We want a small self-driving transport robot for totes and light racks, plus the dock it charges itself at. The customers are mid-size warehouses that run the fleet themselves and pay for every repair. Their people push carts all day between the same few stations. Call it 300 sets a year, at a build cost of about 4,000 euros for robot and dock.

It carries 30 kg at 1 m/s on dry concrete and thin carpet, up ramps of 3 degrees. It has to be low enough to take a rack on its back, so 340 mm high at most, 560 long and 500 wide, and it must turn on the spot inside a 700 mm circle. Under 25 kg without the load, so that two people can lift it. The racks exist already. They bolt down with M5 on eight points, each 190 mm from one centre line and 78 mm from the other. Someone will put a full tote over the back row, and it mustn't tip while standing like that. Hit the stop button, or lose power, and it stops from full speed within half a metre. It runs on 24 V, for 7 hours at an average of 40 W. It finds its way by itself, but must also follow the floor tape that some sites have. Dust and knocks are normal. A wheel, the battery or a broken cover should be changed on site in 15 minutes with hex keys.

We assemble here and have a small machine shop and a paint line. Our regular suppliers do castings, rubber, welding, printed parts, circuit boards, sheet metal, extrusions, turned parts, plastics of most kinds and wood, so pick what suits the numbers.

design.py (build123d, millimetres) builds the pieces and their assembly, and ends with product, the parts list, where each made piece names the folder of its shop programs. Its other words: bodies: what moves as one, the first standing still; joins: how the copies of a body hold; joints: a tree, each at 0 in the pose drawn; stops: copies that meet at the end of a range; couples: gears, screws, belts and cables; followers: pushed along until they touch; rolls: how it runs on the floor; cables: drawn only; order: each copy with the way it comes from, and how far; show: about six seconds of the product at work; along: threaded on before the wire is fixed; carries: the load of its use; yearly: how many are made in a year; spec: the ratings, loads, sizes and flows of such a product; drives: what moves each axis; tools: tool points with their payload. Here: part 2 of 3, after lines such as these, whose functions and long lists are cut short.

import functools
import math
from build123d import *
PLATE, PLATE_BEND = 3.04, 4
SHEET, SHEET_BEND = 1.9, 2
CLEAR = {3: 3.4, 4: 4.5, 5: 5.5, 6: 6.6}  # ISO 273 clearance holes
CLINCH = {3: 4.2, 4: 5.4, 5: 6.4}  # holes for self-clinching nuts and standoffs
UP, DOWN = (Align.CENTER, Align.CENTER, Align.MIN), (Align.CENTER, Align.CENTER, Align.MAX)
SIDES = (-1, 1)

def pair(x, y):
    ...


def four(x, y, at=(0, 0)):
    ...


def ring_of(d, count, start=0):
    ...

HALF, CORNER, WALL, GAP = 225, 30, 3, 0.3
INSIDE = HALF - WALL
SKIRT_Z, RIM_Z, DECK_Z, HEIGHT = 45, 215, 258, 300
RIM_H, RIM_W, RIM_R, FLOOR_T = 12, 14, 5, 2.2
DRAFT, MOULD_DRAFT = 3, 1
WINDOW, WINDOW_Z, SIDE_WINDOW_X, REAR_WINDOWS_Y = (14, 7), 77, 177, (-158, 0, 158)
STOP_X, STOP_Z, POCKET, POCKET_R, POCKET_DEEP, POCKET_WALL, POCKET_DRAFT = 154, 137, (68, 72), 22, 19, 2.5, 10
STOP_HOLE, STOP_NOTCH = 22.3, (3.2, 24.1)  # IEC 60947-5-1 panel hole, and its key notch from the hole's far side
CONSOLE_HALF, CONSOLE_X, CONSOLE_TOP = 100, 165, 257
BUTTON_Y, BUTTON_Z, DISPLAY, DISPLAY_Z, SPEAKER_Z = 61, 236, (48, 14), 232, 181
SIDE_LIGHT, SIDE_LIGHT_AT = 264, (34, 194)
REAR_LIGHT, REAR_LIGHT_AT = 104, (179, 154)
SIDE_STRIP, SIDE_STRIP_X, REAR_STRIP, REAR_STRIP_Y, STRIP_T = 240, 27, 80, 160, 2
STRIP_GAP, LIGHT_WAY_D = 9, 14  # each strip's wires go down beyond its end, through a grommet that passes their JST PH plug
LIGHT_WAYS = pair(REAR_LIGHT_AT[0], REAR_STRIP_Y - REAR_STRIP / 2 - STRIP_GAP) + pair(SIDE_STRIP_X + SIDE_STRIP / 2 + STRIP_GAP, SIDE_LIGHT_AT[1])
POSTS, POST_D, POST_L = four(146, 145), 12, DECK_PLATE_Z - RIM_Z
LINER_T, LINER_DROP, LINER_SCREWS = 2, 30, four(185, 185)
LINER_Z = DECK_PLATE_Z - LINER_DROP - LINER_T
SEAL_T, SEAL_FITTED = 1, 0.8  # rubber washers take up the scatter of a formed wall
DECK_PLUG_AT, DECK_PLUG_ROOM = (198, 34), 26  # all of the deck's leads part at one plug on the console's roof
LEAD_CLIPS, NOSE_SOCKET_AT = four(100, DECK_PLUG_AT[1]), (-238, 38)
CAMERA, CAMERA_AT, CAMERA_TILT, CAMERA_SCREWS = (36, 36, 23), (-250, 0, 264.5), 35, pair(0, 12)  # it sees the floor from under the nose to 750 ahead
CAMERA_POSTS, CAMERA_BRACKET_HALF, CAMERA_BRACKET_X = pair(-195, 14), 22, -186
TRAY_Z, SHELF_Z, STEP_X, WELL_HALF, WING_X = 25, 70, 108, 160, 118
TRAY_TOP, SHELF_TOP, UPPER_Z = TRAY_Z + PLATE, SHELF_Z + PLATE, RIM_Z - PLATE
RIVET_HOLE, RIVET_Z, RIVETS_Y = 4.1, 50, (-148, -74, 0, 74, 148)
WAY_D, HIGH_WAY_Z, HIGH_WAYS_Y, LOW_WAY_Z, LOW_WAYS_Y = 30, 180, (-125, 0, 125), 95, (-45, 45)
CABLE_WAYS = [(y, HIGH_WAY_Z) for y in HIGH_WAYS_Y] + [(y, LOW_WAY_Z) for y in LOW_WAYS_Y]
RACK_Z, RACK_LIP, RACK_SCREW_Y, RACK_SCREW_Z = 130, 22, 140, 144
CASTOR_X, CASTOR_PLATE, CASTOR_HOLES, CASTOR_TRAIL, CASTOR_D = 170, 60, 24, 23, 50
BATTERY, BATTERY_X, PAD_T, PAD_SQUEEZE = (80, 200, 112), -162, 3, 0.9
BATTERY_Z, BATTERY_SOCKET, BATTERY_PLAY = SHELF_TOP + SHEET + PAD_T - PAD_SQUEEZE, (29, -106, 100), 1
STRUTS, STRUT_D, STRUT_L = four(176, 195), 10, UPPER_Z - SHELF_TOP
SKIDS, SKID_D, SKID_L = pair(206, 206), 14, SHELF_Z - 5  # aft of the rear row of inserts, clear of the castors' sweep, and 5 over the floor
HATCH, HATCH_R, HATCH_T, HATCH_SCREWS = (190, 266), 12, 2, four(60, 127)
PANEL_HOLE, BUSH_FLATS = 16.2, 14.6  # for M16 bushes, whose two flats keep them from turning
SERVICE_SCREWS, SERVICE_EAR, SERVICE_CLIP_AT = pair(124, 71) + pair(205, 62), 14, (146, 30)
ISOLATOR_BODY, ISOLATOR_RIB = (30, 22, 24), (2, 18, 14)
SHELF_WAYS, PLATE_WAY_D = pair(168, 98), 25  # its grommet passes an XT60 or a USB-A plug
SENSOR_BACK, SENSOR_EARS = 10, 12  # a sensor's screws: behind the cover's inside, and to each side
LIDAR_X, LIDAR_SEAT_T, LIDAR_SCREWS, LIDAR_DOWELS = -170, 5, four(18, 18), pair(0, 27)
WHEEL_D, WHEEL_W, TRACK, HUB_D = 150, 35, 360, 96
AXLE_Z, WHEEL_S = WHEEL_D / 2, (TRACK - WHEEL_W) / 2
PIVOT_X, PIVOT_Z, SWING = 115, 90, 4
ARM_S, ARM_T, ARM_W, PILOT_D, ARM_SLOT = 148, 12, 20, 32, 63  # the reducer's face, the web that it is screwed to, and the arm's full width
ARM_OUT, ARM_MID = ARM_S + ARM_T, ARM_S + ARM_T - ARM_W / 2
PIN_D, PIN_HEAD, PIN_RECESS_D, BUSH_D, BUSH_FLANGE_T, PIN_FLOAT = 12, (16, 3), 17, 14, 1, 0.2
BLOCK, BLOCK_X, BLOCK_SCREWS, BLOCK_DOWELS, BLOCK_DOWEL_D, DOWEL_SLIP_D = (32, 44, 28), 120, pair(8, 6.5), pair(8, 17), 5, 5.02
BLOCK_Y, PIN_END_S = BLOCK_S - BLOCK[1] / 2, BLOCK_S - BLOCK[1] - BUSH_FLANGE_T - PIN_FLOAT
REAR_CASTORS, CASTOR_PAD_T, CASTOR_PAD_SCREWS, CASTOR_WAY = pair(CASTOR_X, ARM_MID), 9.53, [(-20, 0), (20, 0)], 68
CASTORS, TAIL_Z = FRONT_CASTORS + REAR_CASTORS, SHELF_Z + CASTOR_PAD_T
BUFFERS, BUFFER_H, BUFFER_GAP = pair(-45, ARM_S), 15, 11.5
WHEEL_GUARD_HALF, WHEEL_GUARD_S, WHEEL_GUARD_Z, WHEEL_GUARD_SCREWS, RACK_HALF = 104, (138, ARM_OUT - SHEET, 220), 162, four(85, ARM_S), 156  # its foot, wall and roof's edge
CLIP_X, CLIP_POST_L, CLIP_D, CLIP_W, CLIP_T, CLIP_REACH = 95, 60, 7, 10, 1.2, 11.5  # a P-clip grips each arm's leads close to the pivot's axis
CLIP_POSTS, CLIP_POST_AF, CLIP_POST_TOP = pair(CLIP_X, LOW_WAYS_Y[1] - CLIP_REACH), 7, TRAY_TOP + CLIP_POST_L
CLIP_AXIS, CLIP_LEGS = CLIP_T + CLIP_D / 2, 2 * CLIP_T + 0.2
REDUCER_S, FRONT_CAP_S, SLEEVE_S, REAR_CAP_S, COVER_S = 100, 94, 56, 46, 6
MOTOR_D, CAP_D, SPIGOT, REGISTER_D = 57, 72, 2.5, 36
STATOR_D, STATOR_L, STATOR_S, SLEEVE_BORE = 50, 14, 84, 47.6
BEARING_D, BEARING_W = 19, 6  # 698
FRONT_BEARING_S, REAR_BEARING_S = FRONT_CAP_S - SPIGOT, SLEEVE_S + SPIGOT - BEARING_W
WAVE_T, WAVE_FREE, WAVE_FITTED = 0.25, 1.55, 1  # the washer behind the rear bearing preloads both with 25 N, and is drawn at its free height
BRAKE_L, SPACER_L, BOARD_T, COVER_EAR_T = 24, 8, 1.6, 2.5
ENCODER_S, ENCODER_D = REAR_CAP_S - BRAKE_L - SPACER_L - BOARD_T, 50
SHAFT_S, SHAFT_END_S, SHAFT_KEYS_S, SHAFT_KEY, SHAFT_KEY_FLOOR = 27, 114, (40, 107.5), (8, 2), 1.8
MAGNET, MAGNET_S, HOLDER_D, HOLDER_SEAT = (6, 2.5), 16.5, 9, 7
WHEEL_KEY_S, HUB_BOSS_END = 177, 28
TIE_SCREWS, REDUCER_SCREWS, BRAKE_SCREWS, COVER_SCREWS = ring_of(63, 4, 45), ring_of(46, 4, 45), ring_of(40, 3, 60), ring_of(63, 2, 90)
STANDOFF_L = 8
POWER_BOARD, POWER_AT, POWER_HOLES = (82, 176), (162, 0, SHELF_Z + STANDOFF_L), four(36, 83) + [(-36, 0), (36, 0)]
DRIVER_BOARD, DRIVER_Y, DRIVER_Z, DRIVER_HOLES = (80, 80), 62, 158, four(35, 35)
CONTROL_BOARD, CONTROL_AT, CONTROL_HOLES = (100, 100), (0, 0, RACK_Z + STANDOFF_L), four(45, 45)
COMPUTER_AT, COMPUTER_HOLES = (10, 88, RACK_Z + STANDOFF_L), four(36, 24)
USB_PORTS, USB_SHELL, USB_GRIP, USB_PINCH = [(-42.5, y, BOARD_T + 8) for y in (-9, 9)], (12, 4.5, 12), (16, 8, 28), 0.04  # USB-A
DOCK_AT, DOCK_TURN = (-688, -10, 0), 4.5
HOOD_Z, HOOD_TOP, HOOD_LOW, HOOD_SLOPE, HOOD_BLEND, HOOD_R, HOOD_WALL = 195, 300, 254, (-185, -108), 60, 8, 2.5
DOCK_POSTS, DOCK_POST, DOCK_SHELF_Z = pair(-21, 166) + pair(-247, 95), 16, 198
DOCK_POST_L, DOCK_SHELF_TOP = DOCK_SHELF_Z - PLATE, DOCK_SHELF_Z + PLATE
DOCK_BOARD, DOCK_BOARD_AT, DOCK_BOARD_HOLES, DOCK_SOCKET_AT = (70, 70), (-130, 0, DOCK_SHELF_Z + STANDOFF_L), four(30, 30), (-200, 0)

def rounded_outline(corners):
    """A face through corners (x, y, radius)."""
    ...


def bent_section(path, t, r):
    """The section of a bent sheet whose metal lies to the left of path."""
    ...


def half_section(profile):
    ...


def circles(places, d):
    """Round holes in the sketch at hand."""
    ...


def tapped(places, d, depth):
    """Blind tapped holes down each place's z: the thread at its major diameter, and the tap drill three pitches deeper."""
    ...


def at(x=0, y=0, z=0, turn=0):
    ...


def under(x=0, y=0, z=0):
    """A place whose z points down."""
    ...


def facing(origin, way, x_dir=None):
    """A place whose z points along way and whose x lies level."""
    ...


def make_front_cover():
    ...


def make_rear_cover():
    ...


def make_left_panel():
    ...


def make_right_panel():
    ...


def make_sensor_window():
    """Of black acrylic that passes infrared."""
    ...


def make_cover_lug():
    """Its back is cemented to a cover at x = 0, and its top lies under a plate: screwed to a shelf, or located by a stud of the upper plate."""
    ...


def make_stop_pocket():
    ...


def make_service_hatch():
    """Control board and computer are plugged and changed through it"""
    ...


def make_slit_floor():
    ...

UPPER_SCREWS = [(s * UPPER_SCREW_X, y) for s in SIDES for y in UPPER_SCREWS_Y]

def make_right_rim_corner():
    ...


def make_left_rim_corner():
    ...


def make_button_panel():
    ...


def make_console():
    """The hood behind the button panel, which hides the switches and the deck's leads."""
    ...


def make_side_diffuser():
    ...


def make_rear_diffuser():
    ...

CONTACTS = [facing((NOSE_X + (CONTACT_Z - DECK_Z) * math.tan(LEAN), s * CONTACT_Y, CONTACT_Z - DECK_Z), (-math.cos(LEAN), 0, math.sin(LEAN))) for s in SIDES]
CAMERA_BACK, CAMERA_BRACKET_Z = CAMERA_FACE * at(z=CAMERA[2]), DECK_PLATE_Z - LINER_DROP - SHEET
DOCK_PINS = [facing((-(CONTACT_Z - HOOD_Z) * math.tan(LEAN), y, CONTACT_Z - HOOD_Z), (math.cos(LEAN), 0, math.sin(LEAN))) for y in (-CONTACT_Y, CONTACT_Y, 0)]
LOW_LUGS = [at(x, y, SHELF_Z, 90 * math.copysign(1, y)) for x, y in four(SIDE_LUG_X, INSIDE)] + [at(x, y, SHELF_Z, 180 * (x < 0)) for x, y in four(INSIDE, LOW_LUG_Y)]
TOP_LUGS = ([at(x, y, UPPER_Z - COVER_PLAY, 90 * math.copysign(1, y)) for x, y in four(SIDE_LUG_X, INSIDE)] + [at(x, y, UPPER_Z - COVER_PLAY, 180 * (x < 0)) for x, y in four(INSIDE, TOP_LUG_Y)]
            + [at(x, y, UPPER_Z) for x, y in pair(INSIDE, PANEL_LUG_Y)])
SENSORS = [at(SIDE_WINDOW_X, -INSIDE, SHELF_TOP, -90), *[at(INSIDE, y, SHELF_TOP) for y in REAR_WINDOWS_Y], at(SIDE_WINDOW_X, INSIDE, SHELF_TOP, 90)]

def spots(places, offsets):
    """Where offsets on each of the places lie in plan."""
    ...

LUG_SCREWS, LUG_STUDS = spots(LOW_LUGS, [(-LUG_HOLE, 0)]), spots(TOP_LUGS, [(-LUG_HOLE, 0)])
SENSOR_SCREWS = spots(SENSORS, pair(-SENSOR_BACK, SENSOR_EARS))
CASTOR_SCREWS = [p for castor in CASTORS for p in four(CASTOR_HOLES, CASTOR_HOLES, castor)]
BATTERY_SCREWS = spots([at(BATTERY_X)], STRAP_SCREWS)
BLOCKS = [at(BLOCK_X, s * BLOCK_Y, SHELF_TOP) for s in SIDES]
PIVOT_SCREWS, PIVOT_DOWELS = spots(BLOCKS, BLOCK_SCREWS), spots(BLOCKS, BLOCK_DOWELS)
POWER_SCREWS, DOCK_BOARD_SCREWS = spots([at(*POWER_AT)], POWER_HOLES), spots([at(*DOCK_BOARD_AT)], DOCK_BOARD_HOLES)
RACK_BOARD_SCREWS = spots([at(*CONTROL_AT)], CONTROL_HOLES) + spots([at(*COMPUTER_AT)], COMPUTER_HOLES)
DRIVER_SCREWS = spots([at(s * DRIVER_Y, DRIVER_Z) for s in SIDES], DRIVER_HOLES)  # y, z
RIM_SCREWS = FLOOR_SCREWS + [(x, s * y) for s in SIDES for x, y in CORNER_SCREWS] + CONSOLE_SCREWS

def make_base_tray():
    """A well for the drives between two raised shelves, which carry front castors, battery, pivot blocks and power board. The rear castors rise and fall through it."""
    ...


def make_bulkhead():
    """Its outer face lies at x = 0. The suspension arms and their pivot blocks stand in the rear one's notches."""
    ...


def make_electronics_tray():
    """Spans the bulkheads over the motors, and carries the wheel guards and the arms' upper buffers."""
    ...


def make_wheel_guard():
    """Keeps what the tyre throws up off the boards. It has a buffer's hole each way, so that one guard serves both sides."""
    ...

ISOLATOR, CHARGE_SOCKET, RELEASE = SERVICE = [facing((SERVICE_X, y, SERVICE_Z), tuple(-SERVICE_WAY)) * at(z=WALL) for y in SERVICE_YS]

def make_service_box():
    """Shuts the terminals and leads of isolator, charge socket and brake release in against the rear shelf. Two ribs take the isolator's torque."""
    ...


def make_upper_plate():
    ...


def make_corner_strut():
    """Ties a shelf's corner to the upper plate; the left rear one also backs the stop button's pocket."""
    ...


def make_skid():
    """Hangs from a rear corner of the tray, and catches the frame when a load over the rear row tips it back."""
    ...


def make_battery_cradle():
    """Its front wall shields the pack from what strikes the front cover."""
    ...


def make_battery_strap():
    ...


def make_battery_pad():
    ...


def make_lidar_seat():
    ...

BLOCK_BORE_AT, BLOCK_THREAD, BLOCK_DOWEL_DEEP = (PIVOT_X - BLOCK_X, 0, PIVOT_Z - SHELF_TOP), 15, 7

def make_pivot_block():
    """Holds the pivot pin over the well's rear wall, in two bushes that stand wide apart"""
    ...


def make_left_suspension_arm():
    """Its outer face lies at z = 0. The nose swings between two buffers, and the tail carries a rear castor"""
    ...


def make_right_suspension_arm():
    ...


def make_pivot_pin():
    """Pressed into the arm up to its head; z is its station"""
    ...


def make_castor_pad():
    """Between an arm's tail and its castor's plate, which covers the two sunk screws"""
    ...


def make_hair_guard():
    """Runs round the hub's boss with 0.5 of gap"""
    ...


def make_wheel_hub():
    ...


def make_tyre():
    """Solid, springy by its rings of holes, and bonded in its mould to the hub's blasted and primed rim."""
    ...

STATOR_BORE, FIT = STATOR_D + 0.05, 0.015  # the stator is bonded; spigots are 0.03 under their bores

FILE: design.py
SLEEVE_PROFILE = [(STATOR_BORE / 2, SLEEVE_S, 0.5), (MOTOR_D / 2, SLEEVE_S, 0.3), (MOTOR_D / 2, FRONT_CAP_S, 0.3), (SLEEVE_BORE / 2, FRONT_CAP_S, 0.5), (SLEEVE_BORE / 2, STATOR_S), (STATOR_BORE / 2, STATOR_S)]
FRONT_CAP_PROFILE = [
    (BEARING_D / 2, FRONT_BEARING_S, 0.3), (SLEEVE_BORE / 2 - FIT, FRONT_BEARING_S, 0.5), (SLEEVE_BORE / 2 - FIT, FRONT_CAP_S), (CAP_D / 2, FRONT_CAP_S, 0.5), (CAP_D / 2, REDUCER_S, 0.5),
    (REGISTER_D / 2 - FIT, REDUCER_S), (REGISTER_D / 2 - FIT, REDUCER_S + 2, 0.4), (8, REDUCER_S + 2), (8, FRONT_BEARING_S + BEARING_W), (BEARING_D / 2, FRONT_BEARING_S + BEARING_W)]
REAR_CAP_PROFILE = [
    (7, REAR_CAP_S), (CAP_D / 2, REAR_CAP_S, 0.5), (CAP_D / 2, SLEEVE_S, 0.5), (STATOR_BORE / 2 - FIT, SLEEVE_S), (STATOR_BORE / 2 - FIT, SLEEVE_S + SPIGOT, 0.5),
    (BEARING_D / 2, SLEEVE_S + SPIGOT, 0.3), (BEARING_D / 2, REAR_BEARING_S - WAVE_FITTED), (7, REAR_BEARING_S - WAVE_FITTED)]
JOURNAL_D, ROTOR_BORE = 8.006, 26  # k5
SHAFT_PROFILE = [
    (0, SHAFT_S), (3 - FIT, SHAFT_S, 0.3), (3 - FIT, REAR_BEARING_S - 1), (JOURNAL_D / 2, REAR_BEARING_S - 1, 0.5), (JOURNAL_D / 2, REAR_BEARING_S + BEARING_W),
    (5.5, REAR_BEARING_S + BEARING_W), (5.5, STATOR_S - STATOR_L - 2), (ROTOR_BORE / 2 - FIT, STATOR_S - STATOR_L - 2, 0.5), (ROTOR_BORE / 2 - FIT, STATOR_S + 2), (14.5, STATOR_S + 2), (14.5, STATOR_S + 4), (5.5, STATOR_S + 4),
    (5.5, FRONT_BEARING_S), (JOURNAL_D / 2, FRONT_BEARING_S), (JOURNAL_D / 2, FRONT_BEARING_S + 7, 0.5), (3 - FIT, FRONT_BEARING_S + 7), (3 - FIT, SHAFT_END_S, 0.5), (0, SHAFT_END_S)]
HOLDER_PROFILE = [
    (MAGNET[0] / 2 + 0.05, MAGNET_S + 0.5), (HOLDER_D / 2, MAGNET_S + 0.5, 0.3), (HOLDER_D / 2, SHAFT_S + HOLDER_SEAT, 0.3), (3, SHAFT_S + HOLDER_SEAT), (3, SHAFT_S),
    (1.5, SHAFT_S), (1.5, MAGNET_S + MAGNET[1]), (MAGNET[0] / 2 + 0.05, MAGNET_S + MAGNET[1])]
MOTOR_LEAD_S, MOTOR_DOWEL_X, LEAD_TIE_S = 63, -26.15, 30.5
GLANDS, GLAND_PITCH, GLAND_THREAD, GLAND_L = {"motor": (8, 11, 4.5), "hall": (6, 8, 2.5)}, 1, 4.5, 12  # thread, across flats, cable
GLAND_TURNS = {"motor": 15, "hall": -15}
GLAND_PLACES = {name: at(turn=turn) * facing((MOTOR_D / 2, 0, MOTOR_LEAD_S), (1, 0, 0)) for name, turn in GLAND_TURNS.items()}


def make_motor_sleeve():
    with BuildPart() as sleeve:
        revolve(half_section(SLEEVE_PROFILE))
        for name, place in GLAND_PLACES.items():
            with Locations(place):
                Hole(GLANDS[name][0] / 2, GLAND_THREAD)  # tapped
        with Locations((MOTOR_DOWEL_X, 0, FRONT_CAP_S)):
            Hole(1.05, 5)
    return sleeve.part


def make_motor_front_cap():
    with BuildPart() as cap:
        revolve(half_section(FRONT_CAP_PROFILE))
        with Locations(*TIE_SCREWS):
            Hole(CLEAR[4] / 2)
        with Locations((MOTOR_DOWEL_X, 0)):
            Hole(1)  # reamed for the ISO 2338 pin that clocks the sleeve
    return cap.part


def make_motor_rear_cap():
    with BuildPart() as cap:
        revolve(half_section(REAR_CAP_PROFILE))
        with Locations(*TIE_SCREWS):
            Hole(CLEAR[4] / 2)
        with Locations(*BRAKE_SCREWS, *COVER_SCREWS):
            Hole(1.5)  # tapped M3
    return cap.part


def make_rotor_shaft():
    with BuildPart() as shaft:
        revolve(half_section(SHAFT_PROFILE))
        with BuildSketch(Plane.YZ.offset(SHAFT_KEY_FLOOR)):  # DIN 6885 keyways for brake and reducer
            with Locations(*[(0, s) for s in SHAFT_KEYS_S]):
                SlotOverall(*SHAFT_KEY, rotation=90)
        extrude(amount=2, mode=Mode.SUBTRACT)
    return shaft.part


def make_magnet_holder():
    """Of brass: it keeps the encoder's magnet 8 away from the steel shaft, which would short its poles. The small bore vents the bond."""
    with BuildPart() as holder:
        revolve(half_section(HOLDER_PROFILE))
    return holder.part


COVER_R, COVER_SLOT = 27.8, [(-5, REAR_CAP_S, 0), (-3, COVER_S + 4, 2), (3, COVER_S + 4, 2), (5, REAR_CAP_S, 0)]


def cover_cup(inset):
    with BuildPart() as cup:
        with BuildSketch(Plane.XY.offset(REAR_CAP_S)):
            Circle(COVER_R - inset)
        extrude(amount=COVER_S + inset - REAR_CAP_S, taper=MOULD_DRAFT)
        fillet(cup.edges().sort_by(Axis.Z)[0], 3 - inset)
    return cup.part


def make_encoder_cover():
    with BuildPart() as cover:
        add(cover_cup(0))
        with BuildSketch(Plane.XY.offset(REAR_CAP_S)):  # two ears
            SlotOverall(CAP_D, 11, rotation=90)
            circles(COVER_SCREWS, CLEAR[3])
        extrude(amount=-COVER_EAR_T)
        add(cover_cup(1.8), mode=Mode.SUBTRACT)
        with BuildSketch(Plane.YZ):  # slot for the leads of encoder and brake
            add(rounded_outline(COVER_SLOT))
        extrude(amount=CAP_D, mode=Mode.SUBTRACT)
    return cover.part


# ---------------------------------------------------------------- circuit boards

def bare_board(size, holes):
    with BuildPart() as board:
        with BuildSketch():
            RectangleRounded(*size, 3)
            circles(holes, 3.2)
        extrude(amount=BOARD_T)
    return board.part


def make_power_board():
    return bare_board(POWER_BOARD, POWER_HOLES)


def make_driver_board():
    return bare_board(DRIVER_BOARD, DRIVER_HOLES)


def make_control_board():
    return bare_board(CONTROL_BOARD, CONTROL_HOLES)


def make_dock_board():
    return bare_board(DOCK_BOARD, DOCK_BOARD_HOLES)


def make_encoder_board():
    with BuildPart() as board:
        Cylinder(ENCODER_D / 2, BOARD_T, align=UP)
        with Locations(*BRAKE_SCREWS):
            Hole(1.6)
    return board.part


# ---------------------------------------------------------------- bought parts

def socket(z, across, deep):
    with BuildPart() as key:
        with BuildSketch(Plane.XY.offset(z)):
            RegularPolygon(across / 2, 6, major_radius=False)
        extrude(amount=-deep)
    return key.part


def button_screw(d, length):
    """ISO 7380"""
    head, key = {3: (5.7, 2), 4: (7.6, 2.5), 5: (9.5, 3), 6: (10.5, 4)}[d]
    with BuildPart() as screw:
        revolve(half_section([(0, -length), (d / 2, -length, 0.12 * d), (d / 2, 0), (head / 2, 0), (head / 2, 0.1 * d), (0.4 * head, 0.37 * d), (0.23 * head, 0.55 * d), (0, 0.55 * d)]))
        add(socket(0.55 * d, key, 0.35 * d), mode=Mode.SUBTRACT)
    return screw.part


def cap_screw(d, length):
    """ISO 4762"""
    head, key = {3: (5.5, 2.5), 4: (7, 3)}[d]
    with BuildPart() as screw:
        revolve(half_section([(0, -length), (d / 2, -length, 0.12 * d), (d / 2, 0), (head / 2, 0), (head / 2, d, 0.1 * d), (0, d)]))
        add(socket(d, key, 0.55 * d), mode=Mode.SUBTRACT)
    return screw.part


def sunk_screw(d, length):
    """ISO 10642"""
    with BuildPart() as screw:
        revolve(half_section([(0, -length), (d / 2, -length, 0.1 * d), (d / 2, -0.62 * d), (1.12 * d, 0), (0, 0)]))
        add(socket(0, {4: 2.5, 6: 4}[d], 0.44 * d), mode=Mode.SUBTRACT)
    return screw.part


def tapping_screw():
    with BuildPart() as screw:
        revolve(half_section([(0, -9.5), (0.3, -9.5), (1.45, -7.2), (1.45, 0), (2.75, 0), (2.75, 2.4, 1), (0, 2.4)]))
        with Locations(at(z=2.4), at(z=2.4, turn=90)):
            Box(3, 0.7, 1.3, align=DOWN, mode=Mode.SUBTRACT)
    return screw.part


def round_part(*profile):
    with BuildPart() as part:
        revolve(half_section(list(profile)))
    return part.part


def ring(bore, d, length):
    return round_part((bore / 2, 0), (d / 2, 0), (d / 2, length), (bore / 2, length))


def dowel(d, length):
    return round_part((0, 0), (d / 2, 0, 0.1 * d), (d / 2, length, 0.1 * d), (0, length))


def clinch_nut(d):
    body = {4: 7.9, 5: 8.7}[d] / 2
    return round_part((d / 2, -0.9), (CLINCH[d] / 2, -0.9), (CLINCH[d] / 2, 0), (body, 0), (body, 2), (d / 2, 2))


def hex_nut(d, across, height):
    with BuildPart() as nut:
        add(socket(height, across, height))
        Hole(d / 2)
    return nut.part


def parallel_key(length, width):
    with BuildPart() as key:
        with BuildSketch():
            SlotOverall(length, width)
        extrude(amount=width)
    return key.part


def make_rivet():
    grip = PLATE + SHEET
    return round_part((0, -grip - 2.4), (3.5, -grip - 2.4, 1.9), (3.5, -grip), (2, -grip), (2, 0), (3.5, 0), (3.5, 2.4, 1.9), (0, 2.4))


def make_liner_standoff():
    with BuildPart() as standoff:
        add(socket(LINER_DROP, 7, LINER_DROP))
        Cylinder(2, 4.5, align=DOWN)
        tapped([at(z=LINER_DROP)], 4, 8)
    return standoff.part


def make_pivot_bush():
    bore = PIN_D / 2 + 0.03
    return round_part((bore, -11), (BUSH_D / 2, -11, 0.5), (BUSH_D / 2, 0), (10, 0), (10, BUSH_FLANGE_T), (bore, BUSH_FLANGE_T, 0.3))


def make_buffer():
    with BuildPart() as buffer:
        Cylinder(7.5, BUFFER_H, align=UP)
        fillet(buffer.edges().sort_by(Axis.Z)[-1], 3)
        Cylinder(2, 8, align=UP, mode=Mode.SUBTRACT)
    return buffer.part


def grommet(hole, bore, sheet, lip):
    flange = hole / 2 + lip
    return round_part((bore / 2, -sheet - lip, 0.5), (flange, -sheet - lip, 0.7), (flange, -sheet), (hole / 2, -sheet), (hole / 2, 0), (flange, 0), (flange, lip, 0.7), (bore / 2, lip, 0.5))


def gland(d, across, cable_d):
    """Its cap nut closes a rubber seal on the cable. Body, seal and nut are drawn as one"""
    with BuildPart() as body:
        revolve(half_section([(0, -GLAND_THREAD), (d / 2, -GLAND_THREAD, 0.4), (d / 2, GLAND_L - 2), (across / 2 - 0.2, GLAND_L - 2), (across / 2 - 0.2, GLAND_L, 1.5), (0, GLAND_L)]))
        add(socket(3, across, 3))
        add(socket(GLAND_L - 2, across, 5))
        Hole(cable_d / 2 - 0.1)
    return body.part


def make_clip_post():
    with BuildPart() as post:
        Cylinder(0.59 * CLIP_POST_AF, CLIP_POST_L, align=UP)
        chamfer(post.edges().filter_by(GeomType.CIRCLE), 0.08 * CLIP_POST_AF)
        with BuildSketch():
            RegularPolygon(CLIP_POST_AF / 2, 6, major_radius=False, rotation=30)
        extrude(amount=CLIP_POST_L, mode=Mode.INTERSECT)
        with Locations(at(), under(z=CLIP_POST_L)):
            Cylinder(2, 10, align=UP, mode=Mode.SUBTRACT)
    return post.part


def make_lead_clip():
    """A P-clip, which closes 0.5 tight on the four leads. They run along y."""
    loop, bend, leg_z, end = (CLIP_D + CLIP_T) / 2, 1 + CLIP_T / 2, CLIP_LEGS - CLIP_T / 2, CLIP_REACH + CLIP_W / 2
    fall = math.degrees(math.asin((CLIP_AXIS - leg_z - bend) / (loop + bend)))
    bend_x = (loop + bend) * math.cos(math.radians(fall))
    with BuildPart() as clip:
        with BuildLine(Plane.XZ) as path:
            Line((end, CLIP_T / 2), (0, CLIP_T / 2))
            CenterArc((0, CLIP_AXIS), loop, -90, -270 - fall)
            CenterArc((bend_x, leg_z + bend), bend, 180 - fall, 90 + fall)
            Line((bend_x, leg_z), (end, leg_z))
        with BuildSketch(Plane((end, 0, CLIP_T / 2), x_dir=(0, 1, 0), z_dir=(-1, 0, 0))):
            Rectangle(CLIP_W, CLIP_T)
        sweep(path=path.line)
        with Locations((CLIP_REACH, 0)):
            Hole(2.2)
        fillet(clip.edges().filter_by(Axis.Z).group_by(Axis.X)[-1], 0.4 * CLIP_W)
    return clip.part


def make_cable_tie():
    with BuildPart() as tie:
        for grow, mode in ((1, Mode.ADD), (0, Mode.SUBTRACT)):
            with BuildSketch():
                Circle(27.6 + grow)
                add(rounded_outline([(21, -17 - 1.3 * grow, 0), (36 + 1.3 * grow, 0, 4 + grow), (21, 17 + 1.3 * grow, 0)]))
            extrude(amount=2.5, mode=mode)
        with Locations((-30.5, 0)):
            Box(4.5, 4.5, 2.5, align=UP)
    return tie.part


def make_cable_clip():
    with BuildPart() as clip:
        Box(20, 20, 1.5, align=UP)
        with BuildSketch(Plane.YZ):
            Polygon((-5, 1), (-3.5, 1), (-3.5, 4.7), (3.5, 4.7), (4.2, 3.5), (6, 6), (-5, 6), align=None)
        extrude(amount=4, both=True)
    return clip.part


def make_wave_washer():
    rims = [Edge.make_spline([(x, y, (WAVE_FREE - WAVE_T) / 2 * (1 + math.cos(3 * math.atan2(y, x)))) for x, y in ring_of(d, 36)], periodic=True) for d in (15.3, 18.6)]
    with BuildPart() as washer:
        extrude(Face.make_surface_from_curves(*rims), amount=WAVE_T, dir=(0, 0, 1))
    return washer.part


def make_stator():
    with BuildPart() as stack:
        Cylinder(STATOR_D / 2, STATOR_L, align=UP)
        Hole(17.5)
        with PolarLocations(17.5, 18):
            Box(2.4, 1.2, STATOR_L, align=UP, mode=Mode.SUBTRACT)  # slot mouths
    return stack.part


def make_windings():
    with BuildPart() as windings:
        for z, way in ((0, -1), (STATOR_L, 1)):
            revolve(half_section([(18.8, z), (23.2, z), (23.2, z + 4 * way, 1.2), (18.8, z + 4 * way, 1.2)]))
            with Locations((0, 0, z + 4 * way)):
                with PolarLocations(21, 18):
                    Box(7, 0.8, 6, mode=Mode.SUBTRACT)  # between the coils
    return windings.part


def make_hall_board():
    with BuildPart() as board:
        revolve(half_section([(17.6, STATOR_L + 4), (23, STATOR_L + 4), (23, STATOR_L + 5.2), (17.6, STATOR_L + 5.2)]))
        with Locations((0, 0, STATOR_L + 0.2)):
            with PolarLocations(18.15, 3, -12, 36):
                Box(1, 2.8, 4.5, align=UP)
        with Locations(*[at(turn=turn) * at(21, 0, STATOR_L + 5.2) for turn in GLAND_TURNS.values()]):
            Box(3, 7, 3.5, align=UP)  # terminals of the phases and of the sensors
    return board.part


def make_magnet_rotor():
    with BuildPart() as rotor:
        with Locations((0, 0, STATOR_L / 2)):
            Cylinder(16.9, STATOR_L + 4)
            with PolarLocations(16.9, 20):
                Box(4, 0.5, STATOR_L + 4, mode=Mode.SUBTRACT)  # between the magnets
        Hole(ROTOR_BORE / 2)
    return rotor.part


def make_brake_body():
    """Steel flange, armature plate and coil, on three sleeves."""
    with BuildPart() as body:
        for low, high in ((0, 2), (6.1, 8.5), (8.6, BRAKE_L)):
            revolve(half_section([(5.75, low), (23, low), (23, high), (5.75, high)]))
        with Locations(*BRAKE_SCREWS):
            Cylinder(2.5, 10, align=UP)
            Hole(1.6)
    return body.part


def make_brake_disc():
    with BuildPart() as disc:
        revolve(half_section([(3, 2.15), (16, 2.15), (16, 5.95), (5.25, 5.95), (5.25, 10), (3, 10)]))
        Box(4, 2, 10, align=(Align.MIN, Align.CENTER, Align.MIN), mode=Mode.SUBTRACT)
    return disc.part


OUTPUT_BEARINGS_S = (ARM_S - 15, ARM_S - 5)


def make_reducer_case():
    low, high = OUTPUT_BEARINGS_S
    with BuildPart() as case:
        revolve(half_section([(REGISTER_D / 2, REDUCER_S, 0.4), (CAP_D / 2, REDUCER_S, 0.5), (CAP_D / 2, REDUCER_S + 8, 0.5), (MOTOR_D / 2, REDUCER_S + 8), (MOTOR_D / 2, ARM_S, 0.5), (PILOT_D / 2 - FIT, ARM_S),
                              (PILOT_D / 2 - FIT, ARM_S + 4, 0.5), (12, ARM_S + 4), (12, high + 8), (14, high + 8), (14, low), (12, low), (12, low - 2), (21, low - 2), (21, REDUCER_S + 12),
                              (7.05, REDUCER_S + 12), (7.05, REDUCER_S + 2.3), (REGISTER_D / 2, REDUCER_S + 2.3)]))
        tapped([at(x, y, ARM_S) for x, y in REDUCER_SCREWS], 5, 10)
        with Locations(*TIE_SCREWS):
            Hole(2, REDUCER_S + 9)
    return case.part


def make_reducer_input():
    with BuildPart() as sun:
        revolve(half_section([(3, REDUCER_S + 2.5, 0.4), (7, REDUCER_S + 2.5), (7, REDUCER_S + 12.1), (9, REDUCER_S + 12.1), (9, REDUCER_S + 20.4), (0, REDUCER_S + 20.4), (0, SHAFT_END_S + 1), (3, SHAFT_END_S + 1)]))
        with Locations((0, 0, SHAFT_END_S)):
            Box(4, 2, 14, align=(Align.MIN, Align.CENTER, Align.MAX), mode=Mode.SUBTRACT)
    return sun.part


OUTPUT_END_S = WHEEL_S + HUB_BOSS_END - 0.5


def make_reducer_output():
    """Planet carrier and 12 h7 shaft, with a collar for the hub."""
    low, high = OUTPUT_BEARINGS_S
    with BuildPart() as shaft:
        revolve(half_section([(0, REDUCER_S + 20.5), (20, REDUCER_S + 20.5), (20, low - 3), (8, low - 3), (8, low), (5.99, low), (5.99, high + 8), (8, high + 8), (8, WHEEL_S + 1.5),
                              (5.99, WHEEL_S + 1.5), (5.99, OUTPUT_END_S, 0.5), (0, OUTPUT_END_S)]))
        tapped([at(z=OUTPUT_END_S)], 4, 10)
        with BuildSketch(Plane.YZ.offset(3.5)):
            with Locations((0, WHEEL_KEY_S)):
                SlotOverall(20, 4, rotation=90)
        extrude(amount=3, mode=Mode.SUBTRACT)
    return shaft.part


CASTOR_AXLE = (CASTOR_TRAIL, 0, CASTOR_D / 2 - SHELF_Z)


def make_castor_plate():
    with BuildPart() as plate:
        with BuildSketch():
            RectangleRounded(CASTOR_PLATE, CASTOR_PLATE, 5)
            circles(four(CASTOR_HOLES, CASTOR_HOLES), 6.2)
        extrude(amount=-2)
        revolve(half_section([(0, -14), (3.6, -14), (5.8, -12.2), (4, -12.2), (4, -5.6), (18.4, -5.6), (14.4, -2), (0, -2)]))  # upper race and king pin
    return plate.part


def make_castor_fork():
    with BuildPart() as fork:
        with BuildSketch(Plane.YZ):
            add(bent_section([(-12.5, -60), (-12.5, -12), (12.5, -12), (12.5, -60)], 2, 3))
        extrude(amount=CASTOR_D, both=True)
        with BuildSketch(Plane.XZ):
            add(rounded_outline([(-20, -9, 0), (-20, -18, 0), (CASTOR_TRAIL - 3, -53, 6), (CASTOR_TRAIL + 11, -53, 6), (20, -18, 0), (20, -9, 0)]))
        extrude(amount=CASTOR_D, both=True, mode=Mode.INTERSECT)
        revolve(half_section([(0, -10), (20, -10), (18.4, -6), (0, -6)]))  # lower race
        Cylinder(4.1, 30, mode=Mode.SUBTRACT)
        with Locations(facing(CASTOR_AXLE, (0, 1, 0)), facing(CASTOR_AXLE, (0, -1, 0))):
            Cylinder(3, 18, align=UP)
            add(socket(18.4, 9.6, 3.9))
    return fork.part


def make_castor_wheel():
    half = [(3.1, 12.3), (7.4, 12.3), (7.4, 4), (16.5, 4), (16.5, 10), (CASTOR_D / 2, 10)]
    with BuildPart() as wheel:
        revolve(half_section([(r, -z) for r, z in half] + half[::-1]))
        fillet(wheel.edges().filter_by(GeomType.CIRCLE).group_by(SortBy.RADIUS)[-1], 3)
    return wheel.part


def make_battery():
    with BuildPart() as pack:
        Box(*BATTERY, align=UP)
        fillet(pack.edges(), 3)
        with Locations(BATTERY_SOCKET):
            Box(15, 12, 10, align=(Align.CENTER, Align.MIN, Align.CENTER))  # keyed two-pole socket
    return pack.part


def make_lidar_base():
    with BuildPart() as base:
        revolve(half_section([(0, 0), (34, 0), (34, 12, 2), (5, 12), (5, 20), (0, 20)]))
        tapped([under(x, y) for x, y in LIDAR_SCREWS], 3, 6)
        with Locations(*LIDAR_DOWELS):
            Cylinder(1.53, 4, align=UP, mode=Mode.SUBTRACT)
    return base.part


def make_lidar_head():
    with BuildPart() as head:
        revolve(half_section([(5.05, 12.3), (30, 12.3), (30, 31, 3), (0, 31), (0, 20.2), (5.05, 20.2)]))
        with Locations(*[facing((-30, s * 7, 21), (-1, 0, 0)) for s in SIDES]):
            Hole(4.5, 5)  # lenses
    return head.part


def make_range_sensor():
    """It looks along +x, at a cover whose inside lies at x = 0."""
    with BuildPart() as sensor:
        with BuildSketch():
            with Locations((-SENSOR_BACK, 0)):
                SlotCenterToCenter(2 * SENSOR_EARS, 7, rotation=90)
            circles(pair(-SENSOR_BACK, SENSOR_EARS), 3.2)
        extrude(amount=2)
        with Locations((-8.5, 0)):
            Box(16, 16, 9, align=UP)
        with Locations(*[facing((0, s * 2.5, WINDOW_Z - SHELF_TOP), (1, 0, 0)) for s in SIDES]):
            Hole(1.5, 1.5)
    return sensor.part

def make_computer():
    with BuildPart() as computer:
        add(bare_board((85, 56), COMPUTER_HOLES))
        with Locations((5, 0, BOARD_T)):
            Box(36, 36, 4, align=UP)
            with GridLocations(5.7, 0, 7, 1):
                Box(1.5, 36, 16, align=UP)  # heat sink
        with Locations((-33, -9, BOARD_T), (-33, 9, BOARD_T)):
            Box(19, 15, 15, align=UP)  # USB sockets
        with Locations(*[facing(port, (-1, 0, 0)) for port in USB_PORTS]):
            Box(USB_SHELL[0] - USB_PINCH, USB_SHELL[1] - USB_PINCH, USB_SHELL[2], align=DOWN, mode=Mode.SUBTRACT)
        with Locations((35, 0, BOARD_T)):
            Box(6, 24, 8, align=UP)  # supply and serial header
    return computer.part


def make_usb_plug():
    with BuildPart() as plug:
        Box(*USB_GRIP, align=UP)
        fillet(plug.edges().filter_by(Axis.Z), 2.4)
        Box(*USB_SHELL, align=DOWN)
    return plug.part


def make_camera():
    """It looks along -z."""
    with BuildPart() as camera:
        Box(*CAMERA, align=UP)
        fillet(camera.edges().filter_by(Axis.Z), 3)
        with Locations((0, -10), (0, 0), (0, 10)):
            Cylinder(4, 1, align=UP, mode=Mode.SUBTRACT)  # emitter, depth lens and colour lens
        tapped([at(x, y, CAMERA[2]) for x, y in CAMERA_SCREWS], 3, 6)
    return camera.part


def make_stop_body():
    with BuildPart() as body:
        revolve(half_section([(0, -28), (10, -28), (10, -13), (11, -13), (11, 0), (14.75, 0), (14.75, 4, 1), (9.15, 4), (9.15, -6), (0, -6)]))
        with Locations((0, STOP_NOTCH[1] - STOP_HOLE / 2 - GAP)):
            Box(STOP_NOTCH[0] - 0.2, 2, 2, align=(Align.CENTER, Align.MAX, Align.MAX))  # key
        with Locations(*[(x, y, -28) for x, y in four(4, 4)]):
            Box(0.5, 2.8, 7, align=DOWN)  # tabs of the two opening contacts
    return body.part


def make_stop_head():
    with BuildPart() as head:
        revolve(half_section([(0, -1), (9, -1), (9, 9.5), (19, 9.5, 1), (19, 21), (0, 21)]))
        fillet(head.edges().filter_by(GeomType.CIRCLE).sort_by(Axis.Z)[-1], 4)
    return head.part


def make_button_body():
    with BuildPart() as body:
        revolve(half_section([(0, -22), (8.5, -22), (8.5, -14), (9.5, -14), (9.5, 0), (11, 0), (11, 2, 0.8), (7.35, 2), (7.35, -3), (0, -3)]))
        with Locations((-4, 0, -22), (4, 0, -22)):
            Box(0.5, 2.8, 5, align=DOWN)
    return body.part


def make_display():
    with BuildPart() as display:
        Box(DISPLAY[0] + 10, DISPLAY[1] + 4, 4, align=DOWN)
        with BuildSketch():
            RectangleRounded(DISPLAY[0] - 0.6, DISPLAY[1] - 0.6, 1)
        extrude(amount=WALL - GAP)
    return display.part


def panel_bush(*bore):
    """An M16 bush with two flats, hollow to the profile of its bore."""
    with BuildPart() as bush:
        revolve(half_section([(0, 0), (8, 0), (8, -11, 0.5), *bore]))
        Box(BUSH_FLATS, PANEL_HOLE, 11, align=DOWN, mode=Mode.INTERSECT)
    return bush.part


def switch_bush():
    return panel_bush((3.05, -11), (3.05, -6.1), (4.55, -6.1), (4.55, -4), (0, -4))


ISOLATOR_TAB, ISOLATOR_TABS = (6.3, 0.8, 8), [at(0, 5.5 * s, ISOLATOR_BODY[2]) for s in SIDES]  # DIN 46244
FLAG_OUTLET = (8, 0, 11)


def make_isolator():
    """Its body bears on the inside of the panel, at z = 0."""
    with BuildPart() as isolator:
        Box(*ISOLATOR_BODY, align=UP)
        add(switch_bush())
        with Locations(*ISOLATOR_TABS):
            Box(*ISOLATOR_TAB, align=UP)
    return isolator.part


def make_flag_receptacle():
    """It covers its tab and pinches it; the lead leaves sideways."""
    wide, thick, long = ISOLATOR_TAB
    with BuildPart() as flag:
        Box(10, 4.5, FLAG_OUTLET[2], align=UP)
        with Locations(facing(FLAG_OUTLET, (1, 0, 0))):
            Cylinder(2.8, 13, align=DOWN)
        Box(wide - 0.04, thick - 0.04, long, align=UP, mode=Mode.SUBTRACT)
    return flag.part


def make_release_switch():
    with BuildPart() as switch:
        Cylinder(10, 20, align=UP)
        add(switch_bush())
        with Locations(*[(5 * t, 0, 20) for t in (-1, 0, 1)]):
            Box(0.5, 2.8, 6, align=UP)
    return switch.part


def switch_spindle():
    return round_part((0, -4.1), (4.5, -4.1), (4.5, -6), (3, -6), (3, -11.1), (7.5, -11.1), (7.5, -13), (0, -13))


def make_isolator_knob():
    with BuildPart() as knob:
        add(switch_spindle())
        with Locations((0, 0, -13)):
            Box(14, 4, 12, align=DOWN)
    return knob.part


def make_release_knob():
    """Round and fluted, so that the fingers tell it from the isolator's wing."""
    with BuildPart() as knob:
        add(switch_spindle())
        with BuildSketch(Plane.XY.offset(-13)):
            Circle(7)
            circles(ring_of(15, 8), 3)
        extrude(amount=-9)
    return knob.part


SOCKET_PINS = [(-3, 0), (3, 0), (0, 3.5)]


def panel_socket():
    """Its flange bears on the inside of the panel, at z = 0. Signal pins are drawn as one"""
    with BuildPart() as jack:
        revolve(half_section([(0, 0), (10, 0), (10, 2), (6, 2), (6, 6), (0, 6)]))
        add(panel_bush((6, -11), (6, -3), (0, -3)))
        with Locations(*SOCKET_PINS):
            Cylinder(1.2, 20)
    return jack.part


DECK_PLUG_OUTLET = (-18, 0, 13)


def make_deck_plug():
    """Its ring screws onto the socket, whose mouth lies at z = 5."""
    with BuildPart() as plug:
        revolve(half_section([(8, 0), (9.5, 0, 0.5), (9.5, 7), (8.5, 7), (8.5, 20, 2), (0, 20), (0, 5), (8, 5)]))
        with Locations(facing(DECK_PLUG_OUTLET, (-1, 0, 0))):
            Cylinder(5.5, 15, align=DOWN)
    return plug.part


NOSE_SOCKET, NOSE_PLUG, NOSE_PLUG_TIP = (16, 24, 12), (14, 10, 14), (10, 7, 12)


def make_nose_socket():
    with BuildPart() as jack:
        Box(*NOSE_SOCKET, align=UP)
        with Locations(facing((0, NOSE_SOCKET[1] / 2, NOSE_SOCKET[2] / 2), (0, 1, 0))):
            Box(*[size + 0.1 for size in NOSE_PLUG_TIP], align=DOWN, mode=Mode.SUBTRACT)
    return jack.part


def make_nose_plug():
    """Its latch and key are left out"""
    with BuildPart() as plug:
        Box(*NOSE_PLUG, align=UP)
        Box(*NOSE_PLUG_TIP, align=DOWN)
    return plug.part


def make_ring_terminal():
    with BuildPart() as terminal:
        Cylinder(6, 0.8, align=UP)
        Box(12, 5, 0.8, align=(Align.MIN, Align.CENTER, Align.MIN))
        with Locations(facing((11, 0, 2.6), (1, 0, 0))):
            Cylinder(2.5, 10, align=UP)
        Hole(3.2)
    return terminal.part


def slab(length, width, height):
    with BuildPart() as part:
        Box(length, width, height, align=UP)
    return part.part


# ---------------------------------------------------------------- assembly

AXLES = [facing((0, 0, AXLE_Z), (0, s, 0), (1, 0, 0)) for s in SIDES]  # left and right drive: the same, turned over
PIVOTS = [facing((PIVOT_X, 0, PIVOT_Z), (0, s, 0)) for s in SIDES]
DOCK = at(*DOCK_AT, DOCK_TURN)
STOP = facing((STOP_X, POCKET_DEEP - INSIDE, STOP_Z), (0, -1, 0))
BUTTONS = [facing((HALF, s * BUTTON_Y, BUTTON_Z), (1, 0, 0)) for s in SIDES]
DRIVER_X = STEP_X - SHEET + STANDOFF_L
DRIVERS = [facing((DRIVER_X, s * DRIVER_Y, DRIVER_Z), (1, 0, 0)) for s in SIDES]
NOSE_PADS = [at(z=DECK_Z) * place for place in CONTACTS]
TERMINALS = [place * under(z=-WALL - 5.2) * at(turn=turn) for place, turn in zip(NOSE_PADS, (0, 180))]
HOOD_HOLES = [DOCK * at(z=HOOD_Z) * place for place in DOCK_PINS]
HOOD_FITTINGS = [place * at(z=SEAL_FITTED) for place in HOOD_HOLES]
SIDE_LIGHTS = [at(x, y, RIM_Z + FLOOR_T) for x, y in pair(*SIDE_LIGHT_AT)]
REAR_LIGHTS = [at(x, y, RIM_Z + FLOOR_T, 90) for x, y in pair(*REAR_LIGHT_AT)]
ANTENNA_AT = (-60, INSIDE, 185)
FLAGS = [ISOLATOR * tab for tab in ISOLATOR_TABS]
DECK_SOCKET = under(*DECK_PLUG_AT, CONSOLE_TOP - FLOOR_T)
DECK_PLUG = DECK_SOCKET * under(z=-6)
NOSE_PLUG_PLACE = at(*NOSE_SOCKET_AT, LINER_Z + LINER_T) * facing((0, NOSE_SOCKET[1] / 2, NOSE_SOCKET[2] / 2), (0, 1, 0))
USB_PLUGS = [at(*COMPUTER_AT) * facing(port, (-1, 0, 0)) for port in USB_PORTS]


def copies(piece, places):
    return [place * piece for place in places]


def standing(points, z):
    return [at(x, y, z) for x, y in points]


def hanging(points, z):
    return [under(x, y, z) for x, y in points]


def on_axles(*places):
    return [axle * place for axle in AXLES for place in places]


def in_dock(places):
    return [DOCK * place for place in places]


def rearward(x, points):
    return [facing((x, y, z), (1, 0, 0)) for y, z in points]


def keyway(floor, s):
    return facing((floor, 0, s), (1, 0, 0), (0, 0, 1))


if __name__ == "__main__":
    assembly = Compound(children=[
        Location() * make_base_tray(),  # Base tray-1
        *copies(make_bulkhead(), [at(-STEP_X, turn=180), at(STEP_X)]),  # Bulkhead
        *copies(make_rivet(), [facing((s * (STEP_X + PLATE), y, RIVET_Z), (s, 0, 0)) for s in SIDES for y in RIVETS_Y]),  # Rivet
        *copies(clinch_nut(5), standing(CASTOR_SCREWS[:8], SHELF_TOP) + hanging(UPPER_SCREWS, UPPER_Z - SHEET)),  # Clinch nut M5
        *copies(clinch_nut(4), standing(LUG_SCREWS, SHELF_TOP) + standing(BATTERY_SCREWS, SHELF_TOP + SHEET + PLATE)
                + [facing((x, y, RACK_SCREW_Z), (-math.copysign(1, x), 0, 0)) for x, y in four(STEP_X - 2 * SHEET, RACK_SCREW_Y)]
                + standing(SERVICE_SCREWS, SHELF_TOP) + standing(WHEEL_GUARD_SCREWS, RACK_Z + SHEET)),  # Clinch nut M4
        *copies(ring(3, CLINCH[3], STANDOFF_L), standing(POWER_SCREWS, SHELF_Z) + rearward(STEP_X - SHEET, DRIVER_SCREWS) + standing(RACK_BOARD_SCREWS, RACK_Z)
                + in_dock(standing(DOCK_BOARD_SCREWS, DOCK_SHELF_Z))),  # Standoff
        *copies(grommet(WAY_D, 24, SHEET, 2.5), [facing((-STEP_X, y, HIGH_WAY_Z), (-1, 0, 0)) for y in HIGH_WAYS_Y[::2]] + rearward(STEP_X, CABLE_WAYS)),  # Grommet
        at(z=RACK_Z) * make_electronics_tray(),  # Electronics tray-1
        *copies(make_wheel_guard(), [at(turn=180), at()]),  # Wheel guard
        at(z=UPPER_Z) * make_upper_plate(),  # Upper plate-1
        *copies(round_part((0, 0), (2, 0), (2, 10, 0.5), (0, 10)), hanging(LUG_STUDS + STRUTS, RIM_Z)),  # Stud
        *copies(make_corner_strut(), standing(STRUTS, SHELF_TOP)),  # Corner strut
        *copies(make_skid(), standing(SKIDS, SHELF_Z)),  # Skid
        *copies(make_castor_plate(), standing(CASTORS, SHELF_Z)),  # Castor plate
        *copies(make_castor_fork(), standing(CASTORS, SHELF_Z)),  # Castor fork
        *copies(make_castor_wheel(), [place * facing(CASTOR_AXLE, (0, 1, 0)) for place in standing(CASTORS, SHELF_Z)]),  # Castor wheel
        *copies(button_screw(5, 10), hanging(CASTOR_SCREWS, SHELF_Z - 2) + standing(UPPER_SCREWS, RIM_Z)),  # Screw M5x10

        *copies(make_pivot_block(), BLOCKS),  # Pivot block
        *copies(dowel(BLOCK_DOWEL_D, 10), hanging(PIVOT_DOWELS, SHELF_TOP + BLOCK_DOWEL_DEEP)),  # Block dowel
        *copies(button_screw(6, 16), hanging(PIVOT_SCREWS, SHELF_Z) + hanging(POSTS, UPPER_Z) + standing(SKIDS, SHELF_TOP)),  # Screw M6x16
        *copies(make_pivot_bush(), [place * facing(BLOCK_BORE_AT, (0, t, 0)) * at(z=BLOCK[1] / 2) for place in BLOCKS for t in SIDES]),  # Pivot bush
        *copies(make_pivot_pin(), PIVOTS),  # Pivot pin
        AXLES[0] * at(z=ARM_OUT) * make_left_suspension_arm(),  # Left suspension arm-1
        AXLES[1] * at(z=ARM_OUT) * make_right_suspension_arm(),  # Right suspension arm-1
        *copies(make_castor_pad(), standing(REAR_CASTORS, SHELF_Z)),  # Castor pad
        *copies(sunk_screw(6, 20), hanging(spots(standing(REAR_CASTORS, 0), CASTOR_PAD_SCREWS), SHELF_Z)),  # Pad screw
        *copies(make_buffer(), standing(BUFFERS, TRAY_TOP) + hanging(BUFFERS, RACK_Z - SHEET)),  # Buffer
        *copies(button_screw(4, 8), hanging(BUFFERS, TRAY_Z) + standing(BUFFERS, RACK_Z + SHEET)
                + [facing((x, y, RACK_SCREW_Z), (math.copysign(1, x), 0, 0)) for x, y in four(STEP_X, RACK_SCREW_Y)] + hanging(LINER_SCREWS, LINER_Z)
                + hanging(WHEEL_GUARD_SCREWS, RACK_Z - SHEET) + hanging(SERVICE_SCREWS, SHELF_Z - WALL) + hanging(CAMERA_POSTS, CAMERA_BRACKET_Z)
                + hanging(CLIP_POSTS, TRAY_Z) + standing(CLIP_POSTS, CLIP_POST_TOP + CLIP_LEGS)),  # Screw M4x8
        *copies(make_clip_post(), standing(CLIP_POSTS, TRAY_TOP)),  # Clip post
        *copies(make_lead_clip(), [at(CLIP_X, y, CLIP_POST_TOP, -90 * s) for y, s in zip(LOW_WAYS_Y, SIDES)]),  # Lead clip
        *copies(make_reducer_case(), AXLES),  # Reducer case
        *copies(make_reducer_input(), AXLES),  # Reducer input
        *copies(make_reducer_output(), AXLES),  # Reducer output
        *copies(ring(12.02, 28, 7.9), on_axles(*[at(z=s + 0.05) for s in OUTPUT_BEARINGS_S])),  # Reducer bearing
        *copies(button_screw(5, 20), on_axles(*standing(REDUCER_SCREWS, ARM_OUT))),  # Screw M5x20
        *copies(make_hair_guard(), on_axles(at(z=ARM_OUT))),  # Hair guard
        *copies(parallel_key(20, 4), on_axles(keyway(3.5, WHEEL_KEY_S))),  # Wheel key
        *copies(make_wheel_hub(), on_axles(at(z=WHEEL_S))),  # Wheel hub
        *copies(make_tyre(), on_axles(at(z=TRACK / 2))),  # Tyre
        *copies(ring(4.3, 20, 1.5), on_axles(at(z=WHEEL_S + HUB_BOSS_END)) + [place * under(z=PIN_END_S) for place in PIVOTS]),  # Wheel washer
        *copies(button_screw(4, 10), on_axles(at(z=WHEEL_S + HUB_BOSS_END + 1.5)) + hanging(LUG_SCREWS, SHELF_Z - WALL) + [place * under(z=PIN_END_S - 1.5) for place in PIVOTS]),  # Screw M4x10

        *copies(make_motor_front_cap(), AXLES),  # Motor front cap
        *copies(dowel(2, 8), on_axles(at(MOTOR_DOWEL_X, 0, FRONT_CAP_S - 3))),  # Motor dowel
        *copies(make_motor_sleeve(), AXLES),  # Motor sleeve
        *copies(gland(*GLANDS["motor"]), on_axles(GLAND_PLACES["motor"])),  # Motor gland
        *copies(gland(*GLANDS["hall"]), on_axles(GLAND_PLACES["hall"])),  # Hall gland
        *copies(make_motor_rear_cap(), AXLES),  # Motor rear cap
        *copies(cap_screw(4, 60), on_axles(*hanging(TIE_SCREWS, REAR_CAP_S))),  # Tie screw
        *copies(make_stator(), on_axles(under(z=STATOR_S))),  # Stator
        *copies(make_windings(), on_axles(under(z=STATOR_S))),  # Windings
        *copies(make_hall_board(), on_axles(under(z=STATOR_S))),  # Hall board
        *copies(make_magnet_rotor(), on_axles(under(z=STATOR_S))),  # Magnet rotor
        *copies(make_rotor_shaft(), AXLES),  # Rotor shaft
        *copies(ring(8, 11.5, BEARING_W), on_axles(at(z=FRONT_BEARING_S), at(z=REAR_BEARING_S))),  # Bearing inner ring
        *copies(ring(11.6, BEARING_D, BEARING_W), on_axles(at(z=FRONT_BEARING_S), at(z=REAR_BEARING_S))),  # Bearing outer ring
        *copies(make_wave_washer(), on_axles(at(z=REAR_BEARING_S - (WAVE_FITTED + WAVE_FREE) / 2))),  # Wave washer
        *copies(parallel_key(*SHAFT_KEY), on_axles(*[keyway(SHAFT_KEY_FLOOR, s) for s in SHAFT_KEYS_S])),  # Shaft key
        *copies(make_brake_body(), on_axles(under(z=REAR_CAP_S))),  # Brake body
        *copies(make_brake_disc(), on_axles(under(z=REAR_CAP_S))),  # Brake disc
        *copies(make_magnet_holder(), AXLES),  # Magnet holder
        *copies(ring(0, *MAGNET), on_axles(at(z=MAGNET_S))),  # Encoder magnet
        *copies(ring(3.2, 6, SPACER_L), on_axles(*standing(BRAKE_SCREWS, ENCODER_S + BOARD_T))),  # Spacer
        *copies(make_encoder_board(), on_axles(at(z=ENCODER_S))),  # Encoder board
        *copies(cap_screw(3, 40), on_axles(*hanging(BRAKE_SCREWS, ENCODER_S))),  # Brake screw
        *copies(make_encoder_cover(), AXLES),  # Encoder cover
        *copies(make_cable_tie(), on_axles(at(z=LEAD_TIE_S))),  # Cable tie
        *copies(button_screw(3, 8), on_axles(*hanging(COVER_SCREWS, REAR_CAP_S - COVER_EAR_T))),  # Screw M3x8

        at(BATTERY_X, 0, SHELF_TOP) * make_battery_cradle(),  # Battery cradle-1
        at(BATTERY_X, 0, BATTERY_Z) * make_battery(),  # Battery-1
        *copies(make_battery_pad(), [at(BATTERY_X, 0, z) for z in (SHELF_TOP + SHEET, BATTERY_Z + BATTERY[2] - PAD_SQUEEZE)]),  # Battery pad
        at(BATTERY_X, 0, SHELF_TOP + SHEET) * make_battery_strap(),  # Battery strap-1
        Location() * make_service_box(),  # Service box-1
        ISOLATOR * make_isolator(),  # Isolator-1
        ISOLATOR * make_isolator_knob(),  # Isolator knob-1
        *copies(make_flag_receptacle(), FLAGS),  # Flag receptacle
        RELEASE * make_release_switch(),  # Release switch-1
        RELEASE * make_release_knob(),  # Release knob-1
        *copies(panel_socket(), [CHARGE_SOCKET, DOCK * at(*DOCK_SOCKET_AT, DOCK_SHELF_TOP)]),  # Charge socket
        *copies(hex_nut(16, 19, 3), [place * under(z=-WALL) for place in SERVICE] + [DECK_SOCKET * under(z=-FLOOR_T), DOCK * under(*DOCK_SOCKET_AT, DOCK_SHELF_Z)]),  # Panel nut
        *copies(grommet(PLATE_WAY_D, 19, PLATE, 1.5), standing(SHELF_WAYS, SHELF_TOP) + [at(LIDAR_X, 0, RIM_Z)]),  # Plate grommet
        at(*POWER_AT) * make_power_board(),  # Power board-1
        *copies(make_driver_board(), DRIVERS),  # Driver board
        *copies(slab(56, 20, 7), [place * at(-3, -14, STEP_X - DRIVER_X) for place in DRIVERS]),  # Thermal pad
        at(*CONTROL_AT) * make_control_board(),  # Control board-1
        at(*COMPUTER_AT) * make_computer(),  # Computer-1
        *copies(make_usb_plug(), USB_PLUGS),  # USB plug
        facing(ANTENNA_AT, (0, -1, 0)) * slab(46, 12, 1),  # Antenna-1
        *copies(make_range_sensor(), SENSORS),  # Range sensor
        *copies(button_screw(3, 6), standing(POWER_SCREWS, POWER_AT[2] + BOARD_T) + rearward(DRIVER_X + BOARD_T, DRIVER_SCREWS) + standing(RACK_BOARD_SCREWS, CONTROL_AT[2] + BOARD_T)
                + standing(SENSOR_SCREWS, SHELF_TOP + 2) + standing(RIM_SCREWS, RIM_Z + FLOOR_T) + standing(HATCH_SCREWS, RIM_Z + HATCH_T)
                + [CAMERA_BACK * at(x, y, SHEET) for x, y in CAMERA_SCREWS] + in_dock(standing(DOCK_BOARD_SCREWS, DOCK_BOARD_AT[2] + BOARD_T))),  # Screw M3x6
        *copies(grommet(LIGHT_WAY_D, 11, PLATE, 1.5), standing(LIGHT_WAYS, RIM_Z)),  # Small grommet
        at(LIDAR_X, 0, RIM_Z) * make_lidar_seat(),  # Lidar seat-1
        *copies(dowel(3, 10), standing(spots([at(LIDAR_X)], LIDAR_DOWELS), RIM_Z - 2.5)),  # Dowel
        at(LIDAR_X, 0, RIM_Z + LIDAR_SEAT_T) * make_lidar_base(),  # Lidar base-1
        at(LIDAR_X, 0, RIM_Z + LIDAR_SEAT_T) * make_lidar_head(),  # Lidar head-1
        *copies(button_screw(3, 12), hanging(spots([at(LIDAR_X)], LIDAR_SCREWS), UPPER_Z)),  # Screw M3x12

        facing((0, -INSIDE, SKIRT_Z), (0, -1, 0)) * make_left_panel(),  # Left panel-1
        facing((0, HALF, SKIRT_Z), (0, -1, 0)) * make_right_panel(),  # Right panel-1
        at(z=SKIRT_Z, turn=180) * make_front_cover(),  # Front cover-1
        at(z=SKIRT_Z) * make_rear_cover(),  # Rear cover-1
        *copies(make_cover_lug(), LOW_LUGS + TOP_LUGS),  # Cover lug
        *copies(make_sensor_window(), [place * facing((0, 0, WINDOW_Z - SHELF_TOP), (1, 0, 0)) for place in SENSORS]),  # Sensor window
        STOP * at(z=POCKET_DEEP) * make_stop_pocket(),  # Stop pocket-1
        STOP * make_stop_body(),  # Stop body-1
        STOP * make_stop_head(),  # Stop head-1
        STOP * under(z=-POCKET_WALL) * hex_nut(22, 27, 6),  # Stop nut-1
        at(z=RIM_Z) * make_slit_floor(),  # Slit floor-1
        at(z=RIM_Z) * make_service_hatch(),  # Service hatch-1
        at(z=RIM_Z) * make_left_rim_corner(),  # Left rim corner-1
        at(z=RIM_Z) * make_right_rim_corner(),  # Right rim corner-1
        *copies(make_side_diffuser(), SIDE_LIGHTS),  # Side diffuser
        *copies(make_rear_diffuser(), REAR_LIGHTS),  # Rear diffuser
        *copies(slab(SIDE_STRIP, 10, STRIP_T), standing(pair(SIDE_STRIP_X, SIDE_LIGHT_AT[1]), RIM_Z + FLOOR_T)),  # Side light strip
        *copies(slab(10, REAR_STRIP, STRIP_T), standing(pair(REAR_LIGHT_AT[0], REAR_STRIP_Y), RIM_Z + FLOOR_T)),  # Rear light strip
        at(z=RIM_Z) * make_console(),  # Console-1
        DECK_SOCKET * panel_socket(),  # Deck socket-1
        facing((INSIDE, 0, BUTTON_Z), (1, 0, 0)) * make_button_panel(),  # Button panel-1
        *copies(hex_nut(4, 7, 3.2), hanging(LUG_STUDS[-2:], UPPER_Z - WALL)),  # Nut M4
        *copies(make_button_body(), BUTTONS),  # Button body
        *copies(round_part((0, -0.5), (7.25, -0.5), (7.25, 2.3, 0.3), (0, 2.3)), BUTTONS),  # Button
        *copies(hex_nut(19, 22, 3), [place * under(z=-WALL) for place in BUTTONS]),  # Button nut
        facing((INSIDE, 0, DISPLAY_Z), (1, 0, 0)) * make_display(),  # Display-1
        facing((INSIDE, 0, SPEAKER_Z), (-1, 0, 0)) * round_part((0, 2), (12, 0), (14, 0), (14, 2), (7, 4), (7, 6), (0, 6)),  # Speaker-1
